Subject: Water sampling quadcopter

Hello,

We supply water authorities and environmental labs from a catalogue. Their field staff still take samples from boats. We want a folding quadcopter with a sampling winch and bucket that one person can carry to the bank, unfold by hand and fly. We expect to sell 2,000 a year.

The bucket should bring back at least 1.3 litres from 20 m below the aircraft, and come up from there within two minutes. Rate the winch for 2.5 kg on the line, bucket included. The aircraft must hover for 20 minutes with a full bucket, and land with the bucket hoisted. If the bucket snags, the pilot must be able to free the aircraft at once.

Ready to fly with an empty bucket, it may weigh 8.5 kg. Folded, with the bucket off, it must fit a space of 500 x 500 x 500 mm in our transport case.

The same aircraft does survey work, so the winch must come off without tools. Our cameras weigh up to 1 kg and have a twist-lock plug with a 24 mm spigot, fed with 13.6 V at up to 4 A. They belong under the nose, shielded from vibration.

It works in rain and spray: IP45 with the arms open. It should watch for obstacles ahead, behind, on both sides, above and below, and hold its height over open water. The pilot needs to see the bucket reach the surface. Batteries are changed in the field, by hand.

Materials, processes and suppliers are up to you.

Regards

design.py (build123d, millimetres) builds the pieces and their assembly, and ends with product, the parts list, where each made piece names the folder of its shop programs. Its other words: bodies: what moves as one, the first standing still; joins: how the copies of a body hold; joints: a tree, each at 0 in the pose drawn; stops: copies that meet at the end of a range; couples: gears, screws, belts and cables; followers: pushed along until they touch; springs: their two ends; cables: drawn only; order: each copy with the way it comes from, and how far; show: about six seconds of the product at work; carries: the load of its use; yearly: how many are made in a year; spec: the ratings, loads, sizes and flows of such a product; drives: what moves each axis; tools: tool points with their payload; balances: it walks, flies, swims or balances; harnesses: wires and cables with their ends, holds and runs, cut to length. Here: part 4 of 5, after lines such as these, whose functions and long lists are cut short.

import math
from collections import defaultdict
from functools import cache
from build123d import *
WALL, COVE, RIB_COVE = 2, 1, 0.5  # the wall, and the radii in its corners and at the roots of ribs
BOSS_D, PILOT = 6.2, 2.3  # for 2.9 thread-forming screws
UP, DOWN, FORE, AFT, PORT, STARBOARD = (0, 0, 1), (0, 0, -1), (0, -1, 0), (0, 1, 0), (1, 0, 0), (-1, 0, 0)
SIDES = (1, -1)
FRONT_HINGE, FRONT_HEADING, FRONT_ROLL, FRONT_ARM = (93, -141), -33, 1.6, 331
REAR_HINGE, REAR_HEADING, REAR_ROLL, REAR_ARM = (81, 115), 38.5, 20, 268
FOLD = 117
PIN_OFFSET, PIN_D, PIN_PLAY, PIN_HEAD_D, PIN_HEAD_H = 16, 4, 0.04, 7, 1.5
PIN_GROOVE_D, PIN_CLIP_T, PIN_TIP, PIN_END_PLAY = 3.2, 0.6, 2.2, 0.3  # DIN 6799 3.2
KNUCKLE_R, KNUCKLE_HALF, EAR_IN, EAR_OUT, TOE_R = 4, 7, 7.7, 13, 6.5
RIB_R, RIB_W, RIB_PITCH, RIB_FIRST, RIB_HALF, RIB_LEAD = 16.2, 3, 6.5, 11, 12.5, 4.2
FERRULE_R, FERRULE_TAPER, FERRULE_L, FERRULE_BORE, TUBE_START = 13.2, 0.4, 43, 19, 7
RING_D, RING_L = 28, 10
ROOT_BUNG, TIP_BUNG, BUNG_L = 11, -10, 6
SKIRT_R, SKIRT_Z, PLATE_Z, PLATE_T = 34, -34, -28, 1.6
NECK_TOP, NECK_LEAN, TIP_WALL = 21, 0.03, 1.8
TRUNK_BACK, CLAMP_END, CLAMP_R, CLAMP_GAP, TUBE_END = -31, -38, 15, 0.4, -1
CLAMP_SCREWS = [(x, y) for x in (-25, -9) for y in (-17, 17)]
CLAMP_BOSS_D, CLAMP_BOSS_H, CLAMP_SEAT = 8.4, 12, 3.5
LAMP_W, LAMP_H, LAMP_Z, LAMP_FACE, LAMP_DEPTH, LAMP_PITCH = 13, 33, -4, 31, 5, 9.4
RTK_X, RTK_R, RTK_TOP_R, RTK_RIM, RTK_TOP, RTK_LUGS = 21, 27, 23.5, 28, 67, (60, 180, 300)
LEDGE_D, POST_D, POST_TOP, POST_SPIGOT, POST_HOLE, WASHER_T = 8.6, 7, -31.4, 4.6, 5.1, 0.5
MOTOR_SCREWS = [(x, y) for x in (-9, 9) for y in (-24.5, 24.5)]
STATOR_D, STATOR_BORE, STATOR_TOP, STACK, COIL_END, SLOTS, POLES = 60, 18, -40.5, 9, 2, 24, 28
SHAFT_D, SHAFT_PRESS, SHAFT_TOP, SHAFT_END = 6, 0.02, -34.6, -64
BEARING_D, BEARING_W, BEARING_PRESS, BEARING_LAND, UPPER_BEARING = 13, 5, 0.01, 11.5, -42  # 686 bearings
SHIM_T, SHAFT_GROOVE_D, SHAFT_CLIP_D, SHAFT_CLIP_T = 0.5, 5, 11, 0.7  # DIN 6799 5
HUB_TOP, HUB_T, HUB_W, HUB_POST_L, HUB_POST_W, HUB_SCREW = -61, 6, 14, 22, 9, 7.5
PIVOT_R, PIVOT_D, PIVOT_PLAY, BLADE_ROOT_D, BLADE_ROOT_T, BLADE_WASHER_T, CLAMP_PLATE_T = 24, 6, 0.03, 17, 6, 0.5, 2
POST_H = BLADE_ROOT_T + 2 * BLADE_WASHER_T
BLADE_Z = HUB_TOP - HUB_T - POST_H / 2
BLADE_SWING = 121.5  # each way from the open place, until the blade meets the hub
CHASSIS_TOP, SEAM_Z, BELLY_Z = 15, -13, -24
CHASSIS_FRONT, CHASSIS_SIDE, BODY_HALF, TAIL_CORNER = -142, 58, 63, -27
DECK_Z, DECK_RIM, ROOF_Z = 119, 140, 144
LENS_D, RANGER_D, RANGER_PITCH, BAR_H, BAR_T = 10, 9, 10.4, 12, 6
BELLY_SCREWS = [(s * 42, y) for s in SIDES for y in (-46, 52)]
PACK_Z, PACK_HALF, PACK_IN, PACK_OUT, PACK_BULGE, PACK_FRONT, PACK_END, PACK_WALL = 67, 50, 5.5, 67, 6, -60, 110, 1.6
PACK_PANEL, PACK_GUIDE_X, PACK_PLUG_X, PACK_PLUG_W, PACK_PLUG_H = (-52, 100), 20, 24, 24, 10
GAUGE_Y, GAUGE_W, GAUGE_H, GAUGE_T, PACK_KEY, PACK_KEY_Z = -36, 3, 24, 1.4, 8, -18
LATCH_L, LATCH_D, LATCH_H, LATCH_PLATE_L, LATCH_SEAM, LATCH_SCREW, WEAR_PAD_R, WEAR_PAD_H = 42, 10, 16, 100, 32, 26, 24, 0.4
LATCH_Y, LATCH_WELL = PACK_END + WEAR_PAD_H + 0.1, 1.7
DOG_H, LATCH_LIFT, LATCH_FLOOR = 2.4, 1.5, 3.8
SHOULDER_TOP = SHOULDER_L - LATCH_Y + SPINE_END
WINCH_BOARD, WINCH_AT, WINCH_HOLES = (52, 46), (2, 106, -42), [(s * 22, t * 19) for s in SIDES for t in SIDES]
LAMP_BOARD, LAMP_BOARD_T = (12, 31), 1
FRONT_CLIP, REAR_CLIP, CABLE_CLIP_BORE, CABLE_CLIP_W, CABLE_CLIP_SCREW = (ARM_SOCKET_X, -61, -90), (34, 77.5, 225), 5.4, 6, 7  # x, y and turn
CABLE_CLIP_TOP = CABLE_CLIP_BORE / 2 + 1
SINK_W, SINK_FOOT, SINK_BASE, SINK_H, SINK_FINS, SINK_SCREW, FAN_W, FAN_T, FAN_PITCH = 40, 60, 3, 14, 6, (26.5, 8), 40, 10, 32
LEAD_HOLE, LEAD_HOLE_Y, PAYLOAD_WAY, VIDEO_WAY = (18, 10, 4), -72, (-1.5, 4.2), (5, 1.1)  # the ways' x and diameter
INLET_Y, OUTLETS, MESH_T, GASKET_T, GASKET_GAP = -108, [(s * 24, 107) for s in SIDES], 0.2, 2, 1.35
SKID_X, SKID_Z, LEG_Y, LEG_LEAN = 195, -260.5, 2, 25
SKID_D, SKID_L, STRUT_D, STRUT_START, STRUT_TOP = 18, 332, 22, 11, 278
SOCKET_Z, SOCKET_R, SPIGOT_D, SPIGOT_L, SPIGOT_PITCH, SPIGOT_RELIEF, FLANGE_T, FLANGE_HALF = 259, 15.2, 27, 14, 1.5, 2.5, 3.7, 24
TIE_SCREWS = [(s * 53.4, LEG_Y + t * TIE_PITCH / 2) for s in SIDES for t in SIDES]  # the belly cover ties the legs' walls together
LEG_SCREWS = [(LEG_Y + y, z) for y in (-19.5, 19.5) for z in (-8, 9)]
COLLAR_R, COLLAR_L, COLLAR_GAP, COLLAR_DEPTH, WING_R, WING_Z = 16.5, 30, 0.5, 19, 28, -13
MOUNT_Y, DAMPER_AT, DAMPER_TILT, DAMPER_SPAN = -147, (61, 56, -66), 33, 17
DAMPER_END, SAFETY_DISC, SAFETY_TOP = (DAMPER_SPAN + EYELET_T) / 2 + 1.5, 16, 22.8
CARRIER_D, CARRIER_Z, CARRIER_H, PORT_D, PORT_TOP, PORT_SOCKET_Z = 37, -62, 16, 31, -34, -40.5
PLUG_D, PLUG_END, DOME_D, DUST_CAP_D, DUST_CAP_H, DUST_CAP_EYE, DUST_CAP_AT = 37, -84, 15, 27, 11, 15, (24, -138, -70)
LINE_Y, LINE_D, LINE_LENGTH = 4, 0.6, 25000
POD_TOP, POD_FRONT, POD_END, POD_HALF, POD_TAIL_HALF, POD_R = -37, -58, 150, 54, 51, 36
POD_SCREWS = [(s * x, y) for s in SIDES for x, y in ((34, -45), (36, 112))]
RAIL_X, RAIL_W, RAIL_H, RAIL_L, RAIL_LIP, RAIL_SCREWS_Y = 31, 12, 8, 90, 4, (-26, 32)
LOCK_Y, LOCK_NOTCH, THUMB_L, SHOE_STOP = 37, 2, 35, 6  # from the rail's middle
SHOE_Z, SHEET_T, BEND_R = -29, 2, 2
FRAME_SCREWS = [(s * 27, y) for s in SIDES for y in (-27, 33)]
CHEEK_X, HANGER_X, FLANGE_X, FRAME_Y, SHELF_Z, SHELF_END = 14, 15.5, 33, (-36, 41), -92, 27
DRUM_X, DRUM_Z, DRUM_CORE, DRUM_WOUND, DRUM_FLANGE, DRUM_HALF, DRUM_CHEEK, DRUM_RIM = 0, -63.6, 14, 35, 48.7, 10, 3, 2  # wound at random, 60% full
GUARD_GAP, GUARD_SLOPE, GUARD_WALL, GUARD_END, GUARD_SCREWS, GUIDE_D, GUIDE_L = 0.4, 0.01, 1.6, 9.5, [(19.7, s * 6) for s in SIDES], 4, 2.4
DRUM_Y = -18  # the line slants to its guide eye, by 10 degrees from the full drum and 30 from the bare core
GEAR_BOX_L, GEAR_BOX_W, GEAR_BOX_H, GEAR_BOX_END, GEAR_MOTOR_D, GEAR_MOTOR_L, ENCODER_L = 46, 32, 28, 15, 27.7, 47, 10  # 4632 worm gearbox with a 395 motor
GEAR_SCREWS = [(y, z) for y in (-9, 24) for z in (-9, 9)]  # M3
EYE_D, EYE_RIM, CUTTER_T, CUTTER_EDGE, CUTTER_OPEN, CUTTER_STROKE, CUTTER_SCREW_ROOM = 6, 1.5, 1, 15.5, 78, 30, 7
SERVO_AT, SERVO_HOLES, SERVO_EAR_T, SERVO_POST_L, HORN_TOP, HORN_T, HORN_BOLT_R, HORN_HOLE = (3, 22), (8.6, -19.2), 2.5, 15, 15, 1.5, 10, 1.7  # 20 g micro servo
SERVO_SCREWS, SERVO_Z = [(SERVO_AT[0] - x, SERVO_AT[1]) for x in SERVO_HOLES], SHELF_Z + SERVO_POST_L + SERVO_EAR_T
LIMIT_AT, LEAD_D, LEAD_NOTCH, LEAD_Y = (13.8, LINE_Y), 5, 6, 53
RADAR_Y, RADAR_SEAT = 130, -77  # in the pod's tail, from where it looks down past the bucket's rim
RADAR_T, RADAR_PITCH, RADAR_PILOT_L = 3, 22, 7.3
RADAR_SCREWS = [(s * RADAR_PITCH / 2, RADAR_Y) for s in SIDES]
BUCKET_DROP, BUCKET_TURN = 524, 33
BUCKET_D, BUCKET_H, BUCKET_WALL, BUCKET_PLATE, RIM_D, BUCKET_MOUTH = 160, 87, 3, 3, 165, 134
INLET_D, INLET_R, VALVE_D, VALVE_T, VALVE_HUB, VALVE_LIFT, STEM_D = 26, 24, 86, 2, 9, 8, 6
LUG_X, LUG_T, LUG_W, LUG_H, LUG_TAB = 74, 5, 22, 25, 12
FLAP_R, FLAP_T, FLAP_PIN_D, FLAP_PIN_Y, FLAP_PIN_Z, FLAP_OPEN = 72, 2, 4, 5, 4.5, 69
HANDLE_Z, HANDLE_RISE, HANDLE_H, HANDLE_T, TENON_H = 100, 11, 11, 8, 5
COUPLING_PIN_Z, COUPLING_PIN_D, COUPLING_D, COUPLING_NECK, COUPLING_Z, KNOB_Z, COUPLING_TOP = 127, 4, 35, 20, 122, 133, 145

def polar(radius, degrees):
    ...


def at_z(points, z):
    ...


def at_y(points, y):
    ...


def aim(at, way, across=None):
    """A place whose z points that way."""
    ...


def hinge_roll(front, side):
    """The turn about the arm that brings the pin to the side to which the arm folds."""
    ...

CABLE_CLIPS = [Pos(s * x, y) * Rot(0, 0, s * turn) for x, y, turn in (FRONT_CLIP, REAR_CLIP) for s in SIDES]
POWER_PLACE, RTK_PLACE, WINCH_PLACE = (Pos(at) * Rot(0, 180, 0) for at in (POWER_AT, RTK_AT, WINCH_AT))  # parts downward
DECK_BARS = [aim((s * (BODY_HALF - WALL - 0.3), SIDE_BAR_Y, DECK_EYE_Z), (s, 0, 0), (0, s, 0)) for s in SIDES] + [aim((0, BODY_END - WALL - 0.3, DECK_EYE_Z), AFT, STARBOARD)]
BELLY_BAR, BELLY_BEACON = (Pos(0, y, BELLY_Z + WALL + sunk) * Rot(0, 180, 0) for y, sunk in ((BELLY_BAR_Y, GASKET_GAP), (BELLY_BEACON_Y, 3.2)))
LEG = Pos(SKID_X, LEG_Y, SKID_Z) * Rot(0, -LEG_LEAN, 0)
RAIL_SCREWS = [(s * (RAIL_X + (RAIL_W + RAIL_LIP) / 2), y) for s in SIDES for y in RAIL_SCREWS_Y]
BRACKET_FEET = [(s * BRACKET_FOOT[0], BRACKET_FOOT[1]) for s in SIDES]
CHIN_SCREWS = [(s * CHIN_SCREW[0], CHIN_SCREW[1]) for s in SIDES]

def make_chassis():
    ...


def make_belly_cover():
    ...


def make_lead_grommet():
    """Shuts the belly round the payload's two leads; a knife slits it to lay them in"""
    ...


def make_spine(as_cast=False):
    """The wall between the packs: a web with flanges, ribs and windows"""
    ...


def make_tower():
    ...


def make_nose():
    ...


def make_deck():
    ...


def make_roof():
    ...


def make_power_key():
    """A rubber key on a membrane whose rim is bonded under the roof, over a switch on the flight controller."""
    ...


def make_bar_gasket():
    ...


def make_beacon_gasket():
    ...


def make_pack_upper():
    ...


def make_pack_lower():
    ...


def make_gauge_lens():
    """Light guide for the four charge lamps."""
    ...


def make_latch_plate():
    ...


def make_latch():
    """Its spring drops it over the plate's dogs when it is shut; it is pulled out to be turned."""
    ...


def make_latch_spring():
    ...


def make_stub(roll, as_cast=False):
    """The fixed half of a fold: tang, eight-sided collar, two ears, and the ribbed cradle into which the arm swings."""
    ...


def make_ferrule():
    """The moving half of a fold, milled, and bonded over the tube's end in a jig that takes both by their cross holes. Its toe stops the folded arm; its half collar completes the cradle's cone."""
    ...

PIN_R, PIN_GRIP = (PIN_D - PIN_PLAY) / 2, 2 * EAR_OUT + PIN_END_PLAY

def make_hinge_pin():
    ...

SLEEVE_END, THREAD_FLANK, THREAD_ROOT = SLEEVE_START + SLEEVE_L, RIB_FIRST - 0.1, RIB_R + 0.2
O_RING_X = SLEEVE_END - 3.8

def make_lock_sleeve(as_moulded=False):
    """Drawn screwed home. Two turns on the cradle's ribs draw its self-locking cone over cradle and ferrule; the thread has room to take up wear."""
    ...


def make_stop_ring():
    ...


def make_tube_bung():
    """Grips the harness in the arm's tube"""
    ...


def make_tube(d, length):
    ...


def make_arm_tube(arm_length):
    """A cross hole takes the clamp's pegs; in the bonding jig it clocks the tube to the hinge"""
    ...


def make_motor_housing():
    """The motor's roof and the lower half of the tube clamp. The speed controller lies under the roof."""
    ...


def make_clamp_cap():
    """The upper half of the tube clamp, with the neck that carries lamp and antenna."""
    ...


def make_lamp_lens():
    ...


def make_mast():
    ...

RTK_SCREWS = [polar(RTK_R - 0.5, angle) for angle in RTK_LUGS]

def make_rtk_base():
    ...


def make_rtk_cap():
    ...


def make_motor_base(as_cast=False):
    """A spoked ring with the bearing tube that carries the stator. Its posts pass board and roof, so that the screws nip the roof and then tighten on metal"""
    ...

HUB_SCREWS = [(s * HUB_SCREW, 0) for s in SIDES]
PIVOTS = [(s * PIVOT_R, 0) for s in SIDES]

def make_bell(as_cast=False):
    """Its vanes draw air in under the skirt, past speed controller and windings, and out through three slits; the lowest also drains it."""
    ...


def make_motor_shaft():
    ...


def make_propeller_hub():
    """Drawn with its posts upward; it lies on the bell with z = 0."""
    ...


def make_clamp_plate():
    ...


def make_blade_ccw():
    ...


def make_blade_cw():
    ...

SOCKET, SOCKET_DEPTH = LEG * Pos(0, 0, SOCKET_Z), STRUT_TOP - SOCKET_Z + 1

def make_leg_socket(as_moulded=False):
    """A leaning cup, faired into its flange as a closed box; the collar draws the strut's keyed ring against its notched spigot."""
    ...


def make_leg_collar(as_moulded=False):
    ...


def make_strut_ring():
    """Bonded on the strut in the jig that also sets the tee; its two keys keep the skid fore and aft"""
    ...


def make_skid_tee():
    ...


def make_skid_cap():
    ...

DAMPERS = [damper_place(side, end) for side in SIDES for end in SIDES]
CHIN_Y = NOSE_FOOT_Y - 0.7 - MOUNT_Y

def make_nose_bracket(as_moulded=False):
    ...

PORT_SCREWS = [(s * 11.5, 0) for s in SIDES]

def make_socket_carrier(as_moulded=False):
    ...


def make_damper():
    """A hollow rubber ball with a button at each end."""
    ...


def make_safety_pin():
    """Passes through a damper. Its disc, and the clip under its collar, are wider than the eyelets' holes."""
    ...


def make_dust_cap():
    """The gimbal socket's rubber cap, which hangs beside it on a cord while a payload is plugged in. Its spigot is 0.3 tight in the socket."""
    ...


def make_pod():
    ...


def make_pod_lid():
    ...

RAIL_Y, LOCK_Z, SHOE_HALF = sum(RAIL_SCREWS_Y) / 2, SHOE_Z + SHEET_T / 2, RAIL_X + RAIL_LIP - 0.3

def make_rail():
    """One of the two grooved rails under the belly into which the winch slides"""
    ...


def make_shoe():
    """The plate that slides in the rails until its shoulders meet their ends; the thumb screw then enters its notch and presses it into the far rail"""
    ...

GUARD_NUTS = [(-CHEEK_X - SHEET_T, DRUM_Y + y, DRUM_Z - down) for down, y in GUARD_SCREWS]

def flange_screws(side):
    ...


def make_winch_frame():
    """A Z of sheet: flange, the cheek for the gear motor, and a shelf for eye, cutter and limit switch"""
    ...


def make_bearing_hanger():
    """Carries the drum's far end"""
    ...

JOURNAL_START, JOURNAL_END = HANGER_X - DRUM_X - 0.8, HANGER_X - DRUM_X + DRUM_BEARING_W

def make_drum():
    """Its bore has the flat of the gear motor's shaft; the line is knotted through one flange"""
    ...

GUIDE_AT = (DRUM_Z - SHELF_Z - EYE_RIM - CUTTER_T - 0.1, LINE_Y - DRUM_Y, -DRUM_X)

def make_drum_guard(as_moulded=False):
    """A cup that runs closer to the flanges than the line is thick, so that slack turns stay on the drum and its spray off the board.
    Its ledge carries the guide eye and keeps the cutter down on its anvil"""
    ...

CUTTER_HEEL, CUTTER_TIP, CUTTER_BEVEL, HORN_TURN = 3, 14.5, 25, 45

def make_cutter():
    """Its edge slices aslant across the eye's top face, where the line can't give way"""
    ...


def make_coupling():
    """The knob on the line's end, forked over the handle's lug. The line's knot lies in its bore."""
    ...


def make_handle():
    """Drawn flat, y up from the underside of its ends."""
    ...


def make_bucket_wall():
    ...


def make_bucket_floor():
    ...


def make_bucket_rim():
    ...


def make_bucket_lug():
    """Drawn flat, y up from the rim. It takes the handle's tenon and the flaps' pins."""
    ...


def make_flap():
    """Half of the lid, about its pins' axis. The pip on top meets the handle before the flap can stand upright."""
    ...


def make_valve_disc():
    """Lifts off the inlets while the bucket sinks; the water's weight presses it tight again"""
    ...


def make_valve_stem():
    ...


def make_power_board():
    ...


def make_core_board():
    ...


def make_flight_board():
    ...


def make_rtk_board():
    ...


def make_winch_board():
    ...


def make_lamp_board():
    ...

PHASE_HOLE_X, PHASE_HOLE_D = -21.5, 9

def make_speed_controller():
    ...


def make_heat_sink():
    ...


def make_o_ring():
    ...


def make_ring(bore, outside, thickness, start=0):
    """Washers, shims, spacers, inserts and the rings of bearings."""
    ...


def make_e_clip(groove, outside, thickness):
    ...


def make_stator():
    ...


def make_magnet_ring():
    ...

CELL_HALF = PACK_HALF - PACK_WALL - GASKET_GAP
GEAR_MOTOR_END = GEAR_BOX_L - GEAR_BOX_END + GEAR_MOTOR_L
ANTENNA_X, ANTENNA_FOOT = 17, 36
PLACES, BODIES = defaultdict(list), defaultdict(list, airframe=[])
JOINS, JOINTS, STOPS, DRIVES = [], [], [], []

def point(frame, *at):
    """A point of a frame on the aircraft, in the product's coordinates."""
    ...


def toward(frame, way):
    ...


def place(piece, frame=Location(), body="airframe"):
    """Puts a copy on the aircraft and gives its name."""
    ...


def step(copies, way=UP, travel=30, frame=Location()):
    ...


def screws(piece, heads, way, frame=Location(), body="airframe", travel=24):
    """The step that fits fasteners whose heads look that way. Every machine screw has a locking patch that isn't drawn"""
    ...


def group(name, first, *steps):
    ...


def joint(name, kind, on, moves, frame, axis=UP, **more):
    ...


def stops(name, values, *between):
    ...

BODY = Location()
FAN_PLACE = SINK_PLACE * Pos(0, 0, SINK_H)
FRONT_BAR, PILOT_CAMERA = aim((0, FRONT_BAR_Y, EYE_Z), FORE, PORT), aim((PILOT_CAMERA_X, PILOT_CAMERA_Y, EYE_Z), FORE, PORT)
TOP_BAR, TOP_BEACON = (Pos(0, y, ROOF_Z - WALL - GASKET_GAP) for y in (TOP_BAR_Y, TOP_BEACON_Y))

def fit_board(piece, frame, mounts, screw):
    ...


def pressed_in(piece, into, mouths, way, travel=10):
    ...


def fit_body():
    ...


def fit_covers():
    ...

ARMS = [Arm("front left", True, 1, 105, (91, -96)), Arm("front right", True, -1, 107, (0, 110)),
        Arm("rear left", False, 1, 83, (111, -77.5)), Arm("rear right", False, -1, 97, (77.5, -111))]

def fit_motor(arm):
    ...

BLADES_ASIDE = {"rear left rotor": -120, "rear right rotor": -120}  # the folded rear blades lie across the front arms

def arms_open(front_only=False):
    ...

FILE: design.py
def fit_antenna(arm, cap):
    tip, on = arm.tip, arm.body
    if arm.front:
        mast, arm.antenna = place("Antenna mast", tip, on), place("Radio antenna", tip, on)
        JOINS.extend([[arm.antenna, mast, "glue"], [mast, cap, "glue"]])
        return [group(f"{arm.name} mast", mast, step(arm.antenna, DOWN, 70, tip))]
    dish, rim = tip * Pos(RTK_X, 0, NECK_TOP), tip * Pos(RTK_X, 0, RTK_RIM)
    base, arm.antenna = place("RTK base", dish, on), place("RTK antenna", rim * Pos(0, 0, 1), on)
    JOINS.extend([[base, cap, "glue"], [arm.antenna, base, "glue"]])
    return [group(f"{arm.name} mast", base, step(arm.antenna, UP, 20, tip), step(place("RTK cap", rim, on), UP, 40, tip), screws("Screw 2.2x9.5", at_z(RTK_SCREWS, 2.5), DOWN, dish, on, 12))]

def fit_arm(arm, clip):
    name, on, tip, swung = arm.name, arm.body, arm.tip, arm.swung
    along = lambda x: swung * aim((x, 0, 0), PORT)
    arm.clip, ferrule = place("Cable clip", clip), place("Arm ferrule", swung, on)
    arm.tube = place("Front arm tube" if arm.front else "Rear arm tube", tip * aim((TUBE_START - arm.length, 0, 0), PORT, AFT), on)
    sleeve, drag = place("Lock sleeve", swung * Pos(arm.travel, 0) * Rot(arm.lock_turn, 0, 0), f"{name} sleeve"), place("Sleeve O-ring", along(O_RING_X + arm.travel), f"{name} sleeve")
    rings = [place("Stop ring", along(x), on) for x in [SLEEVE_END + arm.travel] + [arm.length + CLAMP_END - RING_L] * (not arm.front)]
    arm.housing, arm.cap = place("Motor housing", tip, on), place("Clamp cap", tip, on)
    mesh = place("Tip mesh", tip * aim((LAMP_FACE - TIP_WALL, 0, PLATE_Z), (-1, 0, -NECK_LEAN), FORE) * Pos(0, 1.3), on)
    lamp = tip * aim((LAMP_FACE, 0, LAMP_Z), PORT, AFT)
    lens, arm.lamp = place("Lamp lens", lamp, on), place("Lamp board", lamp * Pos(0, 0, -LAMP_DEPTH - LAMP_BOARD_T), on)
    pivot = arm.hinge * Pos(0, PIN_OFFSET) * Rot(0 if hinge_roll(arm.front, arm.side) < 90 else 180, 0, 0)
    bungs = [tip * aim((TIP_BUNG + BUNG_L / 2, 0, 0), STARBOARD)] + [along(ROOT_BUNG - BUNG_L / 2)] * arm.front
    arm.pin, arm.bungs = place("Hinge pin", pivot * Pos(0, 0, EAR_OUT)), [place("Tube bung", bung, on) for bung in bungs]
    washers = [place("Hinge washer", pivot * Pos(0, 0, z), "airframe") for z in (EAR_IN - 0.5, -EAR_IN)]
    JOINS.extend([[ferrule, arm.tube, "glue"], *[[bung, arm.tube, "press"] for bung in arm.bungs], *[[ring, arm.tube, "glue"] for ring in rings], [lens, arm.cap, "glue"], [arm.lamp, lens, "glue"],
                  [mesh, arm.housing, "glue"]])
    joint(arm.fold, "hinge", "airframe", on, arm.hinge * Pos(0, PIN_OFFSET), DOWN, range=[0, FOLD], holds_by=[washers[0], ferrule],
          after=BLADES_ASIDE if arm.front else arms_open(front_only=True))
    stops(arm.fold, (0, FOLD), ferrule, arm.stub)
    joint(f"{name} lock", "screw", on, f"{name} sleeve", swung * Pos(SLEEVE_END + arm.travel - 2, 0), STARBOARD,
          pitch=RIB_PITCH, range=[0, arm.lock_turn], comes_out=True, holds_by=[drag, arm.tube], after=arms_open())
    return [
        *fit_motor(arm), *fit_antenna(arm, arm.cap),
        group(f"{name} lamp", lens, step(arm.lamp, DOWN, 10, lamp)), group(f"{name} sleeve", sleeve, step(drag, PORT, 8, swung)),
        group(f"{name} boom", arm.tube, *[step(bung, DOWN, 20, frame) for bung, frame in zip(arm.bungs, bungs)], step(ferrule, STARBOARD, 50, swung),
              *[step(piece, PORT, arm.length, swung) for piece in (f"@{name} sleeve", *rings)]),
        group(on, arm.housing, {"put": [mesh], "path": [toward(tip, (-12, 0, 0.5)), toward(tip, (0, 0, 40))]}, step(f"@{name} motor", DOWN, 20, tip), screws("Washer M3", at_z(MOTOR_SCREWS, PLATE_Z), UP, tip, on, 12), screws("Screw M3x8", at_z(MOTOR_SCREWS, PLATE_Z + WASHER_T), UP, tip, on, 12),
              step(f"@{name} boom", UP, 30, tip), step(arm.cap, UP, 50, tip), screws("Screw 2.9x13", at_z(CLAMP_SCREWS, CLAMP_SEAT), UP, tip, on),
              step(f"@{name} lamp", UP, 15, lamp), step(f"@{name} mast", UP, 30, tip)),
        step(f"@{on}", PORT, 20, swung), {"put": washers, "path": [toward(arm.hinge, (*polar(run, angle), 0)) for run, angle in ((3, 110), (14, FOLD + 8))]},
        step(arm.pin, UP, 30, pivot), step(place("Hinge clip", pivot * Pos(0, 0, EAR_OUT - PIN_GRIP - PIN_CLIP_T)), DOWN, 8, pivot),
        step(arm.clip, DOWN), screws("Screw 2.2x6.5", [(0, CABLE_CLIP_SCREW, CABLE_CLIP_TOP - 2)], DOWN, clip),
    ]


def fit_propeller(arm):
    rotor, hub = f"{arm.name} rotor", arm.tip * Rot(0, 0, arm.rotor) * Pos(0, 0, HUB_TOP) * Rot(180, 0, 0)
    boss, top = place("Propeller hub", hub, rotor), HUB_T + POST_H
    washers = [[place("Blade washer", hub * Pos(x, y, z), rotor) for x, y in PIVOTS] for z in (HUB_T, top - BLADE_WASHER_T)]  # picked by thickness so that they nip the blade
    blades = []
    for k, swing in enumerate(arm.blades):
        name, pivot = f"{arm.name} blade {k + 1}", arm.tip * Rot(0, 0, arm.rotor + 180 * k) * Pos(PIVOT_R, 0, BLADE_Z)
        blades.append(place("Blade CCW" if arm.spin > 0 else "Blade CW", pivot * Rot(0, 0, swing), name))
        joint(name, "hinge", rotor, name, pivot, range=[-BLADE_SWING - swing, BLADE_SWING - swing], holds_by=[washers[1][k], blades[k]],
              after={**arms_open(), f"{arm.name} blade {2 - k}": -arm.blades[1 - k]})
    nearer_first = blades if arm.spin * arm.blades[0] > 0 else blades[::-1]
    return [group(f"{arm.name} propeller", boss, step(washers[0], UP, 10, hub), *[step(blade, UP, 12, hub) for blade in nearer_first], step(washers[1], UP, 10, hub),
                  step(place("Clamp plate", hub * Pos(0, 0, top), rotor), UP, 10, hub), screws("Screw M3x10", at_z(PIVOTS, top + CLAMP_PLATE_T), UP, hub, rotor, 12)),
            step(f"@{arm.name} propeller", UP, 5, hub), screws("Screw M3x20", at_z(HUB_SCREWS, top + CLAMP_PLATE_T), UP, hub, rotor, 21)]


def fit_leg(side):
    about = Pos(0, LEG_Y) * Rot(0, 0, 90 - 90 * side) * Pos(0, -LEG_Y)
    leg, mouth = about * LEG, about * SOCKET
    socket, collar, tee = place("Leg socket", mouth), place("Leg collar", mouth * Pos(0, 0, -COLLAR_GAP) * Rot(0, 0, 90)), place("Skid tee", leg * Rot(0, 0, 90))
    strut_tube, skid = place("Strut tube", leg * Pos(0, 0, STRUT_START)), place("Skid tube", leg * aim((0, -SKID_L / 2, 0), AFT))
    caps = [place("Skid cap", leg * aim((0, end * SKID_L / 2, 0), (0, end, 0))) for end in SIDES]
    ring = place("Strut ring", mouth * Pos(0, 0, -SPIGOT_L))
    JOINS.extend([[ring, strut_tube, "glue"], [tee, strut_tube, "glue"], [skid, tee, "glue"], *[[cap, skid, "press"] for cap in caps]])
    name = "left leg" if side > 0 else "right leg"
    return [step(socket, (side, 0, 0), 6), screws("Screw M3x8", [(CHASSIS_SIDE + FLANGE_T, y, z) for y, z in LEG_SCREWS], PORT, about, travel=12),
            group(name, skid, step(tee, AFT, SKID_L, leg), *[step(cap, (0, end, 0), 30, leg) for cap, end in zip(caps, SIDES)], step(strut_tube, UP, 40, leg),
                  step(collar, UP, 60, leg), step(ring, UP, 50, leg)),
            step(f"@{name}", DOWN, 60, leg)]


MOUNT = Pos(0, MOUNT_Y)
PLUG_PLACE = MOUNT * Rot(0, 0, -20)
DUST_CAP = aim(DUST_CAP_AT, (*polar(1, -14), 0), (*polar(1, 76), 0))


def fit_nose_mount():
    bracket, carrier = place("Nose bracket", MOUNT), place("Socket carrier", MOUNT)
    dampers = [place("Damper", MOUNT * damper) for damper in DAMPERS]
    pins = [place("Safety pin", MOUNT * damper) for damper in DAMPERS]
    clips = [place("Damper clip", MOUNT * damper * Pos(0, 0, DAMPER_END) * Rot(0, 0, 180)) for damper in DAMPERS]
    JOINS.extend([pin, damper, "snap"] for damper, pin in zip(dampers, pins))
    connector = [place("Gimbal socket", MOUNT), place("Winch plug", PLUG_PLACE)]
    camera = place("Sampler camera", MOUNT * Pos(0, 0, PLUG_END))
    JOINS.extend([*[[damper, piece, "snap"] for damper in dampers for piece in (bracket, carrier)], [camera, connector[1], "glue"]])
    joint("dust cap", "hinge", "airframe", "dust cap", DUST_CAP * Pos(0, DUST_CAP_EYE, DUST_CAP_H - 1), slack=True)  # it dangles every way on its cord
    return [group("socket", carrier, step(connector, DOWN, 40), screws("Screw M3x6", at_z(PORT_SCREWS, CARRIER_Z + CARRIER_H), UP, MOUNT), step(camera, DOWN),
                  *[step(damper, UP, 20, frame) for damper, frame in zip(dampers, DAMPERS)]),
            group("nose mount", bracket, step("@socket", DOWN, 40), *[s for pin, clip, frame in zip(pins, clips, DAMPERS) for s in (step(pin, DOWN, 40, frame), step(clip, PORT, 15, frame))]),
            step("@nose mount", DOWN, 50), screws("Screw M3x12", at_y(CHIN_SCREWS, CHIN_Y - 5), FORE, MOUNT), screws("Screw M3x8", at_z(BRACKET_FEET, BELLY_Z - 4), DOWN),
            step(place("Dust cap", DUST_CAP, "dust cap"), DOWN, 40)]


GEAR_PLACE, DRUM_PLACE = (aim((x, DRUM_Y, DRUM_Z), PORT, DOWN) for x in (-CHEEK_X - SHEET_T, DRUM_X))
SERVO_PLACE, LIMIT_PLACE = aim((*SERVO_AT, SERVO_Z), DOWN, STARBOARD), Pos(*LIMIT_AT, SHELF_Z)
RADAR_PLACE = aim((0, RADAR_Y, RADAR_SEAT + RADAR_T), DOWN, STARBOARD)
BUCKET = Pos(0, LINE_Y, -BUCKET_DROP) * Rot(0, 0, BUCKET_TURN)
LINE_PER_DEGREE = math.radians(DRUM_WOUND / 2)
GUIDE_MOUTH = (GUIDE_AT[0] - GUIDE_L, GUIDE_AT[1])  # in the drum's frame
LINE_SLANT = math.degrees(math.atan2(GUIDE_MOUTH[1], GUIDE_MOUTH[0]) - math.asin(DRUM_WOUND / 2 / math.hypot(*GUIDE_MOUTH)))  # from the full drum
HOIST = SHELF_Z - 9 - (COUPLING_TOP - BUCKET_DROP)  # until the coupling has pressed the limit switch in


def fit_winch():
    rails = [place("Winch rail", Pos(s * RAIL_X, RAIL_Y, BELLY_Z) * Rot(0, 0, 90 - 90 * s)) for s in SIDES]
    frame, hanger, drum, line = place("Winch frame"), place("Bearing hanger"), place("Drum", DRUM_PLACE, "drum"), place("Wound line", DRUM_PLACE, "drum")
    motor = [place("Gear motor", GEAR_PLACE), place("Gear motor shaft", GEAR_PLACE, "drum")]
    bearing = [place(f"Drum bearing {ring} ring", DRUM_PLACE * Pos(0, 0, JOURNAL_START), body) for ring, body in (("outer", "airframe"), ("inner", "drum"))]
    turn = math.degrees(math.atan2(LINE_Y - SERVO_AT[1], -SERVO_AT[0])) - CUTTER_OPEN
    servo = [place("Servo", SERVO_PLACE), place("Servo output", SERVO_PLACE * Rot(0, 0, 180 - turn - HORN_TURN), "cutter")]
    blade = Pos(*SERVO_AT, SERVO_Z - HORN_TOP - CUTTER_T) * Rot(0, 0, turn)
    bolt = polar(HORN_BOLT_R, HORN_TURN)
    eye, limit = place("Line eye", Pos(0, LINE_Y, SHELF_Z)), [place("Limit switch", LIMIT_PLACE), place("Limit plunger", LIMIT_PLACE, "plunger")]
    JOINS.append([eye, frame, "glue"])  # its glue sets with the eye pushed up against the fitted blade
    guard, guide = place("Drum guard", DRUM_PLACE), place("Guide eye", DRUM_PLACE * aim(GUIDE_AT, STARBOARD))
    JOINS.append([guide, guard, "glue"])
    JOINS.append([bearing[1], drum, "press"])  # a push fit, shut in between shoulder and hanger
    JOINS.extend([[bearing[0], hanger, "press"], [line, drum, "linked"]])
    joint("winch", "hinge", "airframe", "drum", DRUM_PLACE, DOWN, range=[-HOIST / LINE_PER_DEGREE, (LINE_LENGTH - HOIST) / LINE_PER_DEGREE])
    joint("line", "cord", "airframe", "bucket", Pos(0, LINE_Y, SHELF_Z - 4), DOWN, range=[-HOIST, LINE_LENGTH - HOIST])
    joint("cutter", "hinge", "airframe", "cutter", blade, range=[0, CUTTER_STROKE])
    joint("limit", "slide", "airframe", "plunger", LIMIT_PLACE * Pos(0, 0, -4), range=[0, 1.5])
    DRIVES.append({"joint": "winch", "by": motor, "rated": 0.55, "peak": 0.75, "speed": 960, "brake": True})  # no brake but the worm, which locks itself
    DRIVES.append({"joint": "cutter", "by": servo, "rated": 0.16, "peak": 0.5, "speed": 500})
    flange_nuts = lambda sheet, side: pressed_in("Clinch nut", sheet, at_z(flange_screws(side), POD_TOP - SHEET_T), DOWN, 3)
    return [
        step(rails, DOWN), screws("Screw M3x12", at_z(RAIL_SCREWS, BELLY_Z - RAIL_H), DOWN),
        group("hanger", hanger, flange_nuts(hanger, 1), step(bearing, STARBOARD, 10)),
        group("cutter", servo, step(place("Cutter", blade, "cutter"), DOWN, 10), screws("Screw M2x6", [(0, 0, 0)], DOWN, blade, "cutter", 10),
              screws("Screw M1.6x4", [(*bolt, 0)], DOWN, blade, "cutter", 10), screws("Nut M1.6", [(*bolt, CUTTER_T + HORN_T)], UP, blade, "cutter", 3)),
        group("guard", guard, step(guide, DOWN, 10)),
        group("winch", frame, flange_nuts(frame, -1), pressed_in("Clinch nut", frame, GUARD_NUTS, STARBOARD, 3),
              step(eye, UP, 10),
              step(motor, STARBOARD), screws("Screw M3x6", [(z, y, SHEET_T) for y, z in GEAR_SCREWS], UP, GEAR_PLACE),
              screws("Servo standoff", at_z(SERVO_SCREWS, SHELF_Z), UP), screws("Screw M2x6", at_z(SERVO_SCREWS, SHELF_Z - SHEET_T), DOWN),
              step("@cutter"), screws("Screw M2x6", at_z(SERVO_SCREWS, SERVO_Z), UP),
              step("@guard", PORT, 50), screws("Screw M3x6", at_z(GUARD_SCREWS, GUARD_WALL - CHEEK_X - DRUM_X), UP, DRUM_PLACE),
              step(limit, UP, 20), step(place("Switch nut", LIMIT_PLACE * Pos(0, 0, -SHEET_T - 3.2)), DOWN, 15),
              step(drum, PORT, 50), {"put": [line], "in_place": "wound"}, step("@hanger", PORT)),
        group("pod shell", place("Pod"), step(place("Radar", RADAR_PLACE), UP, 50), screws("Screw 2.2x9.5", at_z(RADAR_SCREWS, RADAR_SEAT + RADAR_T), UP, travel=50)),
        group("pod", place("Pod lid"), *fit_board("Winch board", WINCH_PLACE, WINCH_HOLES, "Screw 2.2x6.5"), step("@winch", DOWN, 40),
              step(place("Winch shoe", Pos(0, RAIL_Y, SHOE_Z))), screws("Screw M3x14", at_z(FRAME_SCREWS, SHOE_Z + SHEET_T), UP),
              step("@pod shell", DOWN, 90), screws("Screw 2.2x9.5", at_z(POD_SCREWS, POD_TOP + WALL), UP)),
        step("@pod", AFT, 220), screws("Thumb screw", [(SHOE_HALF - LOCK_NOTCH + THUMB_L, RAIL_Y + LOCK_Y, LOCK_Z)], PORT, travel=14),
    ]


def fit_bucket():
    on, rim_z = "bucket", BUCKET_H - BUCKET_PLATE
    inside = BUCKET * Pos(0, 0, BUCKET_PLATE)
    floor, wall, rim = place("Bucket floor", BUCKET, on), place("Bucket wall", inside, on), place("Bucket rim", BUCKET * Pos(0, 0, rim_z), on)
    disc, stem = place("Valve disc", inside, "valve"), place("Valve stem", inside, on)
    lugs = [place("Bucket lug", BUCKET * aim((s * LUG_X, 0, BUCKET_H), (s, 0, 0), (0, s, 0)), on) for s in SIDES]
    handle = place("Handle", BUCKET * aim((0, HANDLE_T / 2, HANDLE_Z), FORE, PORT), on)
    JOINS.extend([[wall, floor, "glue"], [rim, wall, "glue"], [stem, floor, "glue"], *[[lug, rim, "glue"] for lug in lugs]])
    coupling = place("Coupling", BUCKET * Pos(0, 0, COUPLING_Z), on)
    pin = place("Detent pin", BUCKET * aim((0, -COUPLING_NECK / 2, COUPLING_PIN_Z), FORE, DOWN), on)
    JOINS.append([pin, coupling, "snap"])  # no wall bends: the pin's sprung ball catches
    joint("valve", "slide", on, "valve", inside, range=[0, VALVE_LIFT], holds_by="load")
    stops("valve", [0], disc, floor)
    stops("valve", [VALVE_LIFT], disc, stem)
    flaps = []
    for k in (1, 2):
        pins = BUCKET * Rot(0, 0, 180 * k) * Pos(0, FLAP_PIN_Y, BUCKET_H + FLAP_PIN_Z)
        flaps.append(place("Lid flap", pins, f"flap {k}"))
        joint(f"flap {k}", "hinge", on, f"flap {k}", pins, PORT, range=[0, FLAP_OPEN], holds_by="load")
    return [group("lid", lugs[0], step(handle, STARBOARD, 20, BUCKET), step(flaps, STARBOARD, 20, BUCKET), step(lugs[1], STARBOARD, 20, BUCKET)),
            group(on, floor, step(disc), step(stem), step(wall), step(rim), step("@lid"), step(coupling), step(pin, FORE, 30, BUCKET)),
            step(f"@{on}", FORE, 100)]


LATCH_PLACE = aim((0, LATCH_Y, PACK_Z), AFT, PORT)


def fit_packs():
    plate, latch = place("Latch plate", LATCH_PLACE), place("Latch", LATCH_PLACE, "latch")
    spring, pivot = place("Latch spring", LATCH_PLACE * Pos(0, 0, LATCH_FLOOR)), place("Shoulder screw", LATCH_PLACE * Pos(0, 0, SHOULDER_TOP))
    joint("latch", "turn-slide", "airframe", "latch", LATCH_PLACE, range={"slide": [0, LATCH_LIFT], "turn": [0, 90]}, holds_by=[plate, latch], after={"latch.slide": LATCH_LIFT})
    stops("latch.turn", (0, 90), latch, plate)
    stops("latch.slide", [0], latch, plate)
    stops("latch.slide", [LATCH_LIFT], latch, pivot)
    steps = []
    for name, turn in (("left pack", 0), ("right pack", 180)):
        frame = Pos(0, 0, PACK_Z) * Rot(0, turn, 0)
        lower, upper, cells = (place(piece, frame, name) for piece in ("Pack lower half", "Pack upper half", "Cell block"))
        gauge = place("Gauge lens", frame * aim((PACK_OUT + PACK_BULGE - 0.2, GAUGE_Y, 0), PORT, AFT), name)
        pads = [place("Cell pad", frame * Pos((PACK_IN + PACK_OUT) / 2, (PACK_FRONT + PACK_END) / 2, z), name) for z in (CELL_HALF, -CELL_HALF - GASKET_T)]
        JOINS.extend([[upper, lower, "weld"], *[[pad, cells, "glue"] for pad in pads], [pads[1], lower, "glue"], [gauge, lower, "glue"]])
        joint(name, "slide", "airframe", name, frame * Pos(PACK_GUIDE_X, 0, 0), AFT, range=[0, 180], comes_out=True, after={"latch.slide": LATCH_LIFT, "latch.turn": 90})
        steps += [group(f"{name} cells", cells, step(pads[0], UP, 10, frame), step(pads[1], DOWN, 10, frame)),
                  group(name, lower, step(f"@{name} cells", UP, 60, frame), step(gauge, UP, 20, frame), step(upper, UP, 60, frame)), step(f"@{name}", AFT, 190)]
    return [*steps, step(plate, AFT), screws("Screw M3x8", [(0, s * LATCH_SCREW, -LATCH_WELL) for s in SIDES], UP, LATCH_PLACE), step(latch, AFT), step(spring, AFT), step(pivot, AFT)]


ORDER = [*fit_body(), *[s for side in SIDES for s in fit_leg(side)], *[s for arm, clip in zip(ARMS, CABLE_CLIPS) for s in fit_arm(arm, clip)], *fit_covers(), *fit_nose_mount(),
         *fit_packs(), *[s for arm in reversed(ARMS) for s in fit_propeller(arm)], *fit_winch(), *fit_bucket()]


# ======================================================================== wiring

# At 110 KV the rated 0.7 N m takes 8.1 A a phase; at 4,700 rpm it draws 9.1 A from packs at 44.4 V
BUS_VOLTS, ROTOR_AMPS, PHASE_AMPS, AVIONICS_AMPS, PAYLOAD_AMPS, WINCH_AMPS = 52.8, 9.1, 8.1, 1.8, 2.6, 2.4
ARM_PINS, PAYLOAD_PINS, RTK_PINS = ["VBAT", "GND", "THROTTLE", "RETURN"], ["+13V6", "GND", "PAYH", "PAYL"], ["+12V_RTK", "GND", "CANH", "CANL"]
PACK_PINS, THROTTLES = ["CANH", "CANL", "KEY"], [f"THROTTLE_{k}" for k in range(1, 5)]
FLIGHT_PINS = ["+12V", "GND", *PACK_PINS, *THROTTLES]
LINK_PINS = ["+12V", "+12V", "GND", "GND", *PACK_PINS, *THROTTLES, *PAYLOAD_PINS[2:]]
PHASE_PINS, LAMP_PINS, FAN_PINS, BEACON_PINS = ["U", "V", "W"], ["+12V", "RED", "GREEN"], ["+12V_FAN", "FAN"], ["+12V_BEACON", "BEACON"]
GEAR_PINS, SERVO_PINS = ["MOTOR_A", "MOTOR_B", "+3V3", "GND", "HALL_A", "HALL_B"], ["+5V", "GND", "CUT"]
LIMIT_PINS, RADAR_PINS = ["LIMIT", "GND"], ["+5V", "GND", "RADAR_TX", "RADAR_RX"]
CAMERA_PORTS = {port: f"J{k}" for k, port in enumerate(("left", "right", "rear", "top", "belly", "front", "pilot"), 6)}
ESC_PHASE_X, ESC_INPUT_X, ESC_LAMP_AT = -5.5, 10.5, (4, -10.4)


def camera_pins(port):
    return ["+5V", "GND", *[f"{port.upper()}_{line}" for line in ("DP", "DN", "CP", "CN")]]


FINE, LIGHT, MEDIUM, PHASE_WIRE, ARM_WIRE, PACK_WIRE = "AWG30 PTFE", "AWG28 silicone", "AWG24 silicone", "AWG20 silicone", "AWG18 silicone", "AWG14 silicone"  # the last three bear 12, 16 and 29 A
SIGNAL_COLOURS = ["white", "blue", "yellow", "green", "orange", "violet", "grey"]
POWER, CORE, FLIGHT, RTK, WINCH = (f"{piece}-1" for piece in ("Power board", "Core board", "Flight controller", "RTK board", "Winch board"))


def socket(board, ref, **more):
    return {"board": board, "ref": ref, **more}


def lead(unit, frame, at, out, row, by="lead", **more):
    """Where the wires leave a bought unit."""
    return {"on": unit, "by": by, "at": point(frame, *at), "out": toward(frame, out), "row": toward(frame, row), **more}


def stuck(by, on, at, along, frame=BODY):
    return {"by": by, "on": on, "at": point(frame, *at), "along": toward(frame, along)}


def gripped(by, frame, x):
    return {"by": by, "at": point(frame, x, 0, 0), "along": toward(frame, PORT)}


def wire(net, pin, size, amps):
    colour = "black" if net == "GND" else "red" if net.startswith(("+", "VBAT")) else {"CANH": "yellow", "CANL": "green"}.get(net, SIGNAL_COLOURS[(pin - 1) % len(SIGNAL_COLOURS)])
    return [net, f"a.{pin}", f"b.{pin}", f"{size} {colour}", amps]


def harness(name, after, a, b, way, nets, size, amps, frame=BODY, cover=None):
    """Pin to pin from a to b. The way lists free lengths, points and holds; amps are those of the first pins."""
    holds, via = {}, []
    for item in way:
        if isinstance(item, dict):
            via.append(f"hold {len(holds) + 1}")
            holds[via[-1]] = item
        else:
            via.append(point(frame, *item) if isinstance(item, tuple) else item)
    return {"name": name, "after": after, "ends": {"a": a, "b": b}, "holds": holds, "runs": [{"via": ["a", *via, "b"], **({"cover": cover} if cover else {})}],
            "wires": [wire(net, pin, size, load) for pin, (net, load) in enumerate(zip(nets, [*amps, *[0.02] * len(nets)]), 1)]}


def arm_harnesses(arm, clip):
    """Power, throttle pair and aerial cable cross the fold in one braid. Its slack bows in the chassis in front, and coils in the tube behind."""
    s, tip, name = arm.side, arm.tip, arm.name.capitalize()
    inside = lambda *points: [point(BODY, s * x, y, z) for x, y, z in points]
    fold = [point(arm.hinge, -30, 0, 0), *[point(arm.hinge * Pos(0, PIN_OFFSET) * Rot(0, 0, FOLD * k / 2), 0, -13, 0) for k in range(2)], point(arm.swung, 1, 1, 0)]
    supply = socket(POWER, f"J{3 + ARMS.index(arm)}", out=list(FORE if arm.front else AFT), amps=12, keyed="label")  # Mini-Fit Plus HCS contacts on AWG18, two of them loaded
    holds = {"clip": gripped(arm.clip, clip, 0), "tip": gripped(arm.bungs[0], tip, TIP_BUNG)}
    if arm.front:
        holds["root"], feed, foot = gripped(arm.bungs[1], arm.swung, ROOT_BUNG), [31], ANTENNA_FOOT
        across = [{"via": ["clip", 140, *inside((32, -92, 0)), *fold, "root"]}, {"via": ["root", FRONT_ARM + TIP_BUNG - ROOT_BUNG + 0.5, "tip"]}]
        radio = socket(CORE, "J4" if s > 0 else "J5", exit=(s, 0, 0))
        down = [*([100] if s > 0 else [155, *inside((0, -96, 36))]), *inside((40, -89, 29), (40, -80, 8), (40, -64, -12), (33, -50, -9))]
    else:
        feed, foot = [62, *inside((26, 62, -2))], RTK_RIM + 1
        across = [{"via": ["clip", 336, *fold, point(arm.swung, 40, -2, 0), "tip"]}]
        radio, down = socket(RTK, "J3" if s > 0 else "J4", exit=(s, 0, 0)), [20 - s / 2]
    return [
        {"name": f"{name} arm", "after": arm.pin, "holds": holds,
         "ends": {"a": supply, "b": socket(arm.controller, "J1", after=arm.controller), "radio": radio, "aerial": lead(arm.antenna, tip, (ANTENNA_X, 0, foot), DOWN, AFT)},
         "runs": [["a", *feed, "clip"], ["radio", *down, "clip"], *[{**run, "cover": "braid"} for run in across],
                  ["tip", 42, point(tip, 7, 0, -7), "b"], ["tip", foot + 17, point(tip, 12, 0, 8), "aerial"]],
         "wires": [wire(net, pin, ARM_WIRE, ROTOR_AMPS) for pin, net in enumerate(ARM_PINS[:2], 1)],
         "cables": [{"kind": "coax", "d": 1.13, "from": "radio", "to": "aerial"},
                    {"kind": "2x0.08 twisted pair", "d": 1.6, "from": "a", "to": "b",
                     "cores": [[f"{THROTTLES[ARMS.index(arm)]}>THROTTLE", "3", "3", "white", 0.02], ["GND>RETURN", "4", "4", "grey", 0.02]]}]},
        harness(f"{name} motor", arm.controller, socket(arm.controller, "J2"), lead(arm.stator, tip, (PHASE_HOLE_X, 0, STATOR_TOP + COIL_END), UP, AFT, pitch=2.1),
                [37, (-13.5, 0, -20.5)], PHASE_PINS, PHASE_WIRE, [PHASE_AMPS] * 3, tip),
        harness(f"{name} lamp", f"@{arm.name} lamp", socket(arm.controller, "J3", after=arm.controller), socket(arm.lamp, "J1", out=toward(tip, STARBOARD), after=arm.lamp),
                [62, (6, -10, -8), (9, -8, 6), (14, -4, 4)], LAMP_PINS, FINE, [0.04] * 3, tip),
    ]


def pack_harnesses(k, s):
    name, plug = "Left" if s > 0 else "Right", f"Pack plug-{k + 1}"
    under = lambda x, **more: lead(plug, BODY, (s * x, -73, PACK_Z - PACK_PLUG_H / 2), DOWN, (s, 0, 0), **more)  # both packs have their minus next to the spine
    return [harness(f"{name} pack", POWER, socket(POWER, f"J{1 + k}"), under(19, pitch=7), [80, (s * 16, -68, 6), (s * 18, -73, 30)], ["GND", "VBAT"], PACK_WIRE, [2 * ROTOR_AMPS + 1] * 2),
            harness(f"{name} pack data", POWER, socket(POWER, f"J{10 + k}"), under(30), [135, (s * 20, -22, -11), (s * 23, -60, -9), (s * 26, -73, 14)], PACK_PINS, LIGHT, [], cover="twisted")]


def camera_harness(port, after, unit, frame, at, out, way):
    return harness(f"{port.capitalize()} camera", after or unit, socket(CORE, CAMERA_PORTS[port], keyed="label"), lead(unit, frame, at, out, PORT), way, camera_pins(port), FINE, [0.2, 0.2], cover="twisted")


def on_deck(x, y):
    return stuck("tape", "Deck-1", (x, y, DECK_Z + WALL + 1.3), AFT)

def on_boss(at, side):
    return stuck("tape", "Chassis-1", (at[0] + side * (BOSS_D / 2 + 1.3), at[1], -8), AFT)


def body_harnesses():
    back = (0, 0, -BAR_T)
    through_belly = lambda way: {"by": "Lead grommet-1", "at": point(BODY, way[0], LEAD_HOLE_Y, BELLY_Z + WALL / 2), "along": list(DOWN), "after": "Lead grommet-1"}
    return [
        *[h for k, s in enumerate(SIDES) for h in pack_harnesses(k, s)],
        harness("Core link", POWER, socket(POWER, "J7"), socket(CORE, "J1"), [105, (-1, -26, -13), (-7, -58, -10), (-7, -81, 6)], LINK_PINS, LIGHT, [AVIONICS_AMPS / 2] * 4, cover="twisted"),
        harness("RTK link", RTK, socket(POWER, "J8"), socket(RTK, "J1"), [32, (0, 30, -12)], RTK_PINS, LIGHT, [0.4] * 2, cover="twisted"),
        harness("Flight link", "@flight controller", socket(CORE, "J2"), socket(FLIGHT, "J1"), [62, (0, -78, 125)], FLIGHT_PINS, LIGHT, [0.4] * 2, cover="twisted"),
        harness("Fan", "Fan frame-1", socket(CORE, "J3"), lead("Fan frame-1", FAN_PLACE, (FAN_W / 2, -9, 2), PORT, AFT), [38, (35, -100, 66)], FAN_PINS, LIGHT, [0.1] * 2),
        harness("Belly beacon", "Beacon-1", socket(RTK, "J2"), lead("Beacon-1", BELLY_BEACON, (14, -7, -3), FORE, PORT), [36, (-3, 56, -12), (-12, 56, -16)], BEACON_PINS, LIGHT, [0.25] * 2),
        harness("Top beacon", "Beacon-2", socket(FLIGHT, "J2"), lead("Beacon-2", TOP_BEACON, (0, 7, -3), AFT, PORT), [60, (12, 28, 128), (7, 42, 131)], BEACON_PINS, LIGHT, [0.25] * 2),
        *[camera_harness(port, None, f"Side vision bar-{k + 1}", DECK_BARS[k], back, DOWN, [60, (s * 30, -76, 123), on_deck(s * 36, -44), 50, (s * 39, -17, 128)])
          for k, (port, s) in enumerate(zip(("left", "right"), SIDES))],
        camera_harness("rear", None, "Rear vision bar-1", DECK_BARS[2], back, DOWN, [70, (-20, -76, 123), on_deck(-30, -36), 82, on_deck(-30, 44), 80, (-26, 80, 125), (-4, 93, 130)]),
        camera_harness("top", None, "Short vision bar-2", TOP_BAR, (8, -BAR_H / 2, -3), FORE, [70, (20, -76, 123), on_deck(30, -36), 64, on_deck(30, 26), 55, (20, 47, 131)]),
        camera_harness("belly", None, "Short vision bar-1", BELLY_BAR, (-9, 0, -BAR_T), DOWN,
                       [100, (9, -82, 2), (24, -72, -15), on_boss(BELLY_SCREWS[0], 1), 61, on_boss(TIE_SCREWS[0], -1), 106, (44, 36, -10), (24, 52, -11), (10, 80, -4)]),
        camera_harness("front", "@core", "Front vision bar-1", FRONT_BAR, (8, -5, -4), FORE, [95, (31, -108, 77), (29, -128, 77), (16, -124, 95)]),
        camera_harness("pilot", "@core", "Pilot camera-1", PILOT_CAMERA, (0, -9.5, -9), FORE, [95, (-31, -106, 74), (-29, -127, 70), (-17, -133, 88)]),
        harness("Payload", POWER, socket(POWER, "J9"), lead("Gimbal socket-1", MOUNT, (0, 8, PORT_SOCKET_Z), AFT, PORT, "Micro-Fit 2x2", after="@nose mount"),
                [45, (0, -62, -2), through_belly(PAYLOAD_WAY), 72, (0, -92, -40)], PAYLOAD_PINS, MEDIUM, [PAYLOAD_AMPS] * 2, cover="sleeve"),
        {"name": "Payload video", "after": POWER, "holds": {"belly": through_belly(VIDEO_WAY)},
         "ends": {"a": socket(CORE, "J13", exit=PORT), "b": lead("Gimbal socket-1", MOUNT, (4, 0, PORT_TOP), UP, PORT, "U.FL", exit=AFT, after="@nose mount")},
         "runs": [["a", 85, *[point(BODY, *at) for at in ((-8, -91, 32), (4, -88, 10))], "belly", 87, point(BODY, 6, -92, -35), "b"]],
         "cables": [{"kind": "coax", "d": 1.13, "from": "a", "to": "b"}]},
    ]


def winch_harnesses():
    entry = stuck("glue", "Pod lid-1", (6 - POD_HALF, LEAD_Y, POD_TOP - LEAD_NOTCH / 2), PORT)
    leg = stuck("tape", "Strut tube-2", (-107, LEG_Y + (STRUT_D + LEAD_D) / 2 + 0.2, -72), PORT)
    round_the_leg = [(10, -93, -76), (-10, -75, -82), (-30, -66, -96), (-75, -52, -114), (-128, -47, -129), (-147, -34, -117), (-148, -12, -89), (-134, 9, -73)]
    return [
        {"name": "Winch lead", "after": "@winch",
         "ends": {"a": lead("Winch plug-1", PLUG_PLACE, (0, 36, PLUG_END + 7), AFT, PORT, after="@pod"), "b": socket(WINCH, "J1")}, "holds": {"leg": leg, "entry": entry},
         "runs": [["a", 303, *[point(BODY, *at) for at in round_the_leg], "leg", 86, "entry", 80, point(BODY, 5, 56, -45), "b"]],
         "cables": [{"kind": "4x0.34 flexible cable", "d": LEAD_D, "from": "a", "to": "b",
                     "cores": [[net, str(pin), str(pin), colour, amps] for pin, (net, colour, amps) in enumerate(zip(PAYLOAD_PINS, ("red", "black", "yellow", "green"), (PAYLOAD_AMPS, PAYLOAD_AMPS, 0.02, 0.02)), 1)]}]},
        harness("Gear motor", "@winch", socket(WINCH, "J2"), lead("Gear motor-1", GEAR_PLACE, (0, GEAR_MOTOR_END + ENCODER_L, -GEAR_BOX_H / 2), AFT, UP), [52, (-24, 96, -68)], GEAR_PINS, MEDIUM, [WINCH_AMPS] * 2),
        harness("Cutter servo", "@winch", socket(WINCH, "J3"), lead("Servo-1", SERVO_PLACE, (6.1, 0, -11.9), PORT, AFT), [74, (-9, 66, -55), (-8, 34, -61)], SERVO_PINS, LIGHT, [0.8] * 2),
        harness("Limit switch", "@winch", socket(WINCH, "J4"), lead("Limit switch-1", LIMIT_PLACE, (0, 4, 7), AFT, PORT), [115, (21, 94, -63), (20, 60, -74), (14, 30, -85)], LIMIT_PINS, LIGHT, [], cover="twisted"),
        harness("Radar", "@winch", socket(WINCH, "J5"), lead("Radar-1", RADAR_PLACE, (0, -8, RADAR_T / 2), FORE, PORT), [120, (0, 62, -56), (2, 66, -76)], RADAR_PINS, LIGHT, [0.1] * 2, cover="twisted"),
    ]


HARNESSES = [*body_harnesses(), *[h for arm, clip in zip(ARMS, CABLE_CLIPS) for h in arm_harnesses(arm, clip)], *winch_harnesses()]

if __name__ == "__main__":
    assembly = Compound(children=[
        *[at * make_chassis() for at in PLACES["Chassis"]],  # Chassis
        *[at * make_belly_cover() for at in PLACES["Belly cover"]],  # Belly cover
        *[at * make_lead_grommet() for at in PLACES["Lead grommet"]],  # Lead grommet
        *[at * make_spine() for at in PLACES["Spine"]],  # Spine
        *[at * make_tower() for at in PLACES["Tower"]],  # Tower
        *[at * make_nose() for at in PLACES["Nose"]],  # Nose
        *[at * make_deck() for at in PLACES["Deck"]],  # Deck
        *[at * make_roof() for at in PLACES["Roof"]],  # Roof
        *[at * make_power_key() for at in PLACES["Power key"]],  # Power key
        *[at * make_bar_gasket() for at in PLACES["Bar gasket"]],  # Bar gasket
        *[at * make_beacon_gasket() for at in PLACES["Beacon gasket"]],  # Beacon gasket
        *[at * make_pack_upper() for at in PLACES["Pack upper half"]],  # Pack upper half
        *[at * make_pack_lower() for at in PLACES["Pack lower half"]],  # Pack lower half
        *[at * make_gauge_lens() for at in PLACES["Gauge lens"]],  # Gauge lens
        *[at * make_latch_plate() for at in PLACES["Latch plate"]],  # Latch plate
        *[at * make_latch() for at in PLACES["Latch"]],  # Latch
        *[at * make_latch_spring() for at in PLACES["Latch spring"]],  # Latch spring
        *[at * make_stub(hinge_roll(True, 1)) for at in PLACES["Stub front left"]],  # Stub front left
        *[at * make_stub(hinge_roll(True, -1)) for at in PLACES["Stub front right"]],  # Stub front right
        *[at * make_stub(hinge_roll(False, 1)) for at in PLACES["Stub rear left"]],  # Stub rear left
        *[at * make_stub(hinge_roll(False, -1)) for at in PLACES["Stub rear right"]],  # Stub rear right
        *[at * make_ferrule() for at in PLACES["Arm ferrule"]],  # Arm ferrule
        *[at * make_hinge_pin() for at in PLACES["Hinge pin"]],  # Hinge pin
        *[at * make_lock_sleeve() for at in PLACES["Lock sleeve"]],  # Lock sleeve
        *[at * make_stop_ring() for at in PLACES["Stop ring"]],  # Stop ring
        *[at * make_tube_bung() for at in PLACES["Tube bung"]],  # Tube bung
        *[at * make_motor_housing() for at in PLACES["Motor housing"]],  # Motor housing
        *[at * make_clamp_cap() for at in PLACES["Clamp cap"]],  # Clamp cap
        *[at * make_lamp_lens() for at in PLACES["Lamp lens"]],  # Lamp lens
        *[at * make_mast() for at in PLACES["Antenna mast"]],  # Antenna mast
        *[at * make_rtk_base() for at in PLACES["RTK base"]],  # RTK base
        *[at * make_rtk_cap() for at in PLACES["RTK cap"]],  # RTK cap
        *[at * make_motor_base() for at in PLACES["Motor base"]],  # Motor base
        *[at * make_bell() for at in PLACES["Motor bell"]],  # Motor bell
        *[at * make_motor_shaft() for at in PLACES["Motor shaft"]],  # Motor shaft
        *[at * make_propeller_hub() for at in PLACES["Propeller hub"]],  # Propeller hub
        *[at * make_clamp_plate() for at in PLACES["Clamp plate"]],  # Clamp plate
        *[at * make_blade_ccw() for at in PLACES["Blade CCW"]],  # Blade CCW
        *[at * make_blade_cw() for at in PLACES["Blade CW"]],  # Blade CW
        *[at * make_leg_socket() for at in PLACES["Leg socket"]],  # Leg socket
        *[at * make_leg_collar() for at in PLACES["Leg collar"]],  # Leg collar
        *[at * make_strut_ring() for at in PLACES["Strut ring"]],  # Strut ring
        *[at * make_skid_tee() for at in PLACES["Skid tee"]],  # Skid tee
        *[at * make_skid_cap() for at in PLACES["Skid cap"]],  # Skid cap
        *[at * make_nose_bracket() for at in PLACES["Nose bracket"]],  # Nose bracket
        *[at * make_socket_carrier() for at in PLACES["Socket carrier"]],  # Socket carrier
        *[at * make_damper() for at in PLACES["Damper"]],  # Damper
        *[at * make_safety_pin() for at in PLACES["Safety pin"]],  # Safety pin
        *[at * make_dust_cap() for at in PLACES["Dust cap"]],  # Dust cap
        *[at * make_pod() for at in PLACES["Pod"]],  # Pod
        *[at * make_pod_lid() for at in PLACES["Pod lid"]],  # Pod lid
        *[at * make_rail() for at in PLACES["Winch rail"]],  # Winch rail
        *[at * make_shoe() for at in PLACES["Winch shoe"]],  # Winch shoe
        *[at * make_winch_frame() for at in PLACES["Winch frame"]],  # Winch frame
        *[at * make_bearing_hanger() for at in PLACES["Bearing hanger"]],  # Bearing hanger
        *[at * make_drum() for at in PLACES["Drum"]],  # Drum
        *[at * make_drum_guard() for at in PLACES["Drum guard"]],  # Drum guard
        *[at * make_cutter() for at in PLACES["Cutter"]],  # Cutter
        *[at * make_coupling() for at in PLACES["Coupling"]],  # Coupling
        *[at * make_handle() for at in PLACES["Handle"]],  # Handle
        *[at * make_bucket_wall() for at in PLACES["Bucket wall"]],  # Bucket wall
        *[at * make_bucket_floor() for at in PLACES["Bucket floor"]],  # Bucket floor
        *[at * make_bucket_rim() for at in PLACES["Bucket rim"]],  # Bucket rim
        *[at * make_bucket_lug() for at in PLACES["Bucket lug"]],  # Bucket lug
        *[at * make_flap() for at in PLACES["Lid flap"]],  # Lid flap
        *[at * make_valve_disc() for at in PLACES["Valve disc"]],  # Valve disc
        *[at * make_valve_stem() for at in PLACES["Valve stem"]],  # Valve stem
        *[at * make_heat_sink() for at in PLACES["Heat sink"]],  # Heat sink
        *[at * make_power_board() for at in PLACES["Power board"]],  # Power board
        *[at * make_core_board() for at in PLACES["Core board"]],  # Core board
        *[at * make_flight_board() for at in PLACES["Flight controller"]],  # Flight controller
        *[at * make_rtk_board() for at in PLACES["RTK board"]],  # RTK board
        *[at * make_speed_controller() for at in PLACES["Speed controller"]],  # Speed controller
        *[at * make_lamp_board() for at in PLACES["Lamp board"]],  # Lamp board
        *[at * make_winch_board() for at in PLACES["Winch board"]],  # Winch board
        *[at * make_arm_tube(FRONT_ARM) for at in PLACES["Front arm tube"]],  # Front arm tube
        *[at * make_arm_tube(REAR_ARM) for at in PLACES["Rear arm tube"]],  # Rear arm tube
        *[at * make_tube(STRUT_D, STRUT_TOP - STRUT_START) for at in PLACES["Strut tube"]],  # Strut tube
        *[at * make_tube(SKID_D, SKID_L) for at in PLACES["Skid tube"]],  # Skid tube
        *[at * make_stator() for at in PLACES["Stator"]],  # Stator
        *[at * make_magnet_ring() for at in PLACES["Magnet ring"]],  # Magnet ring
        *[at * make_ring(8.3, BEARING_D, BEARING_W) for at in PLACES["Rotor bearing outer ring"]],  # Rotor bearing outer ring
        *[at * make_ring(SHAFT_D, 8.2, BEARING_W) for at in PLACES["Rotor bearing inner ring"]],  # Rotor bearing inner ring
        *[at * make_ring(SHAFT_D + 0.1, 8, SHIM_T) for at in PLACES["Rotor shim"]],  # Rotor shim
        *[at * make_ring(7, 28, 0.2) for at in PLACES["Insulating washer"]],  # Insulating washer
        *[at * make_e_clip(SHAFT_GROOVE_D, SHAFT_CLIP_D, SHAFT_CLIP_T) for at in PLACES["Rotor clip"]],  # Rotor clip
        *[at * make_e_clip(SHAFT_GROOVE_D, SHAFT_CLIP_D, SHAFT_CLIP_T) for at in PLACES["Damper clip"]],  # Damper clip
        *[at * make_ring(4.3, 9, 0.5) for at in PLACES["Hinge washer"]],  # Hinge washer
        *[at * make_o_ring() for at in PLACES["Sleeve O-ring"]],  # Sleeve O-ring
        *[at * make_e_clip(PIN_GROOVE_D, 7, PIN_CLIP_T) for at in PLACES["Hinge clip"]],  # Hinge clip
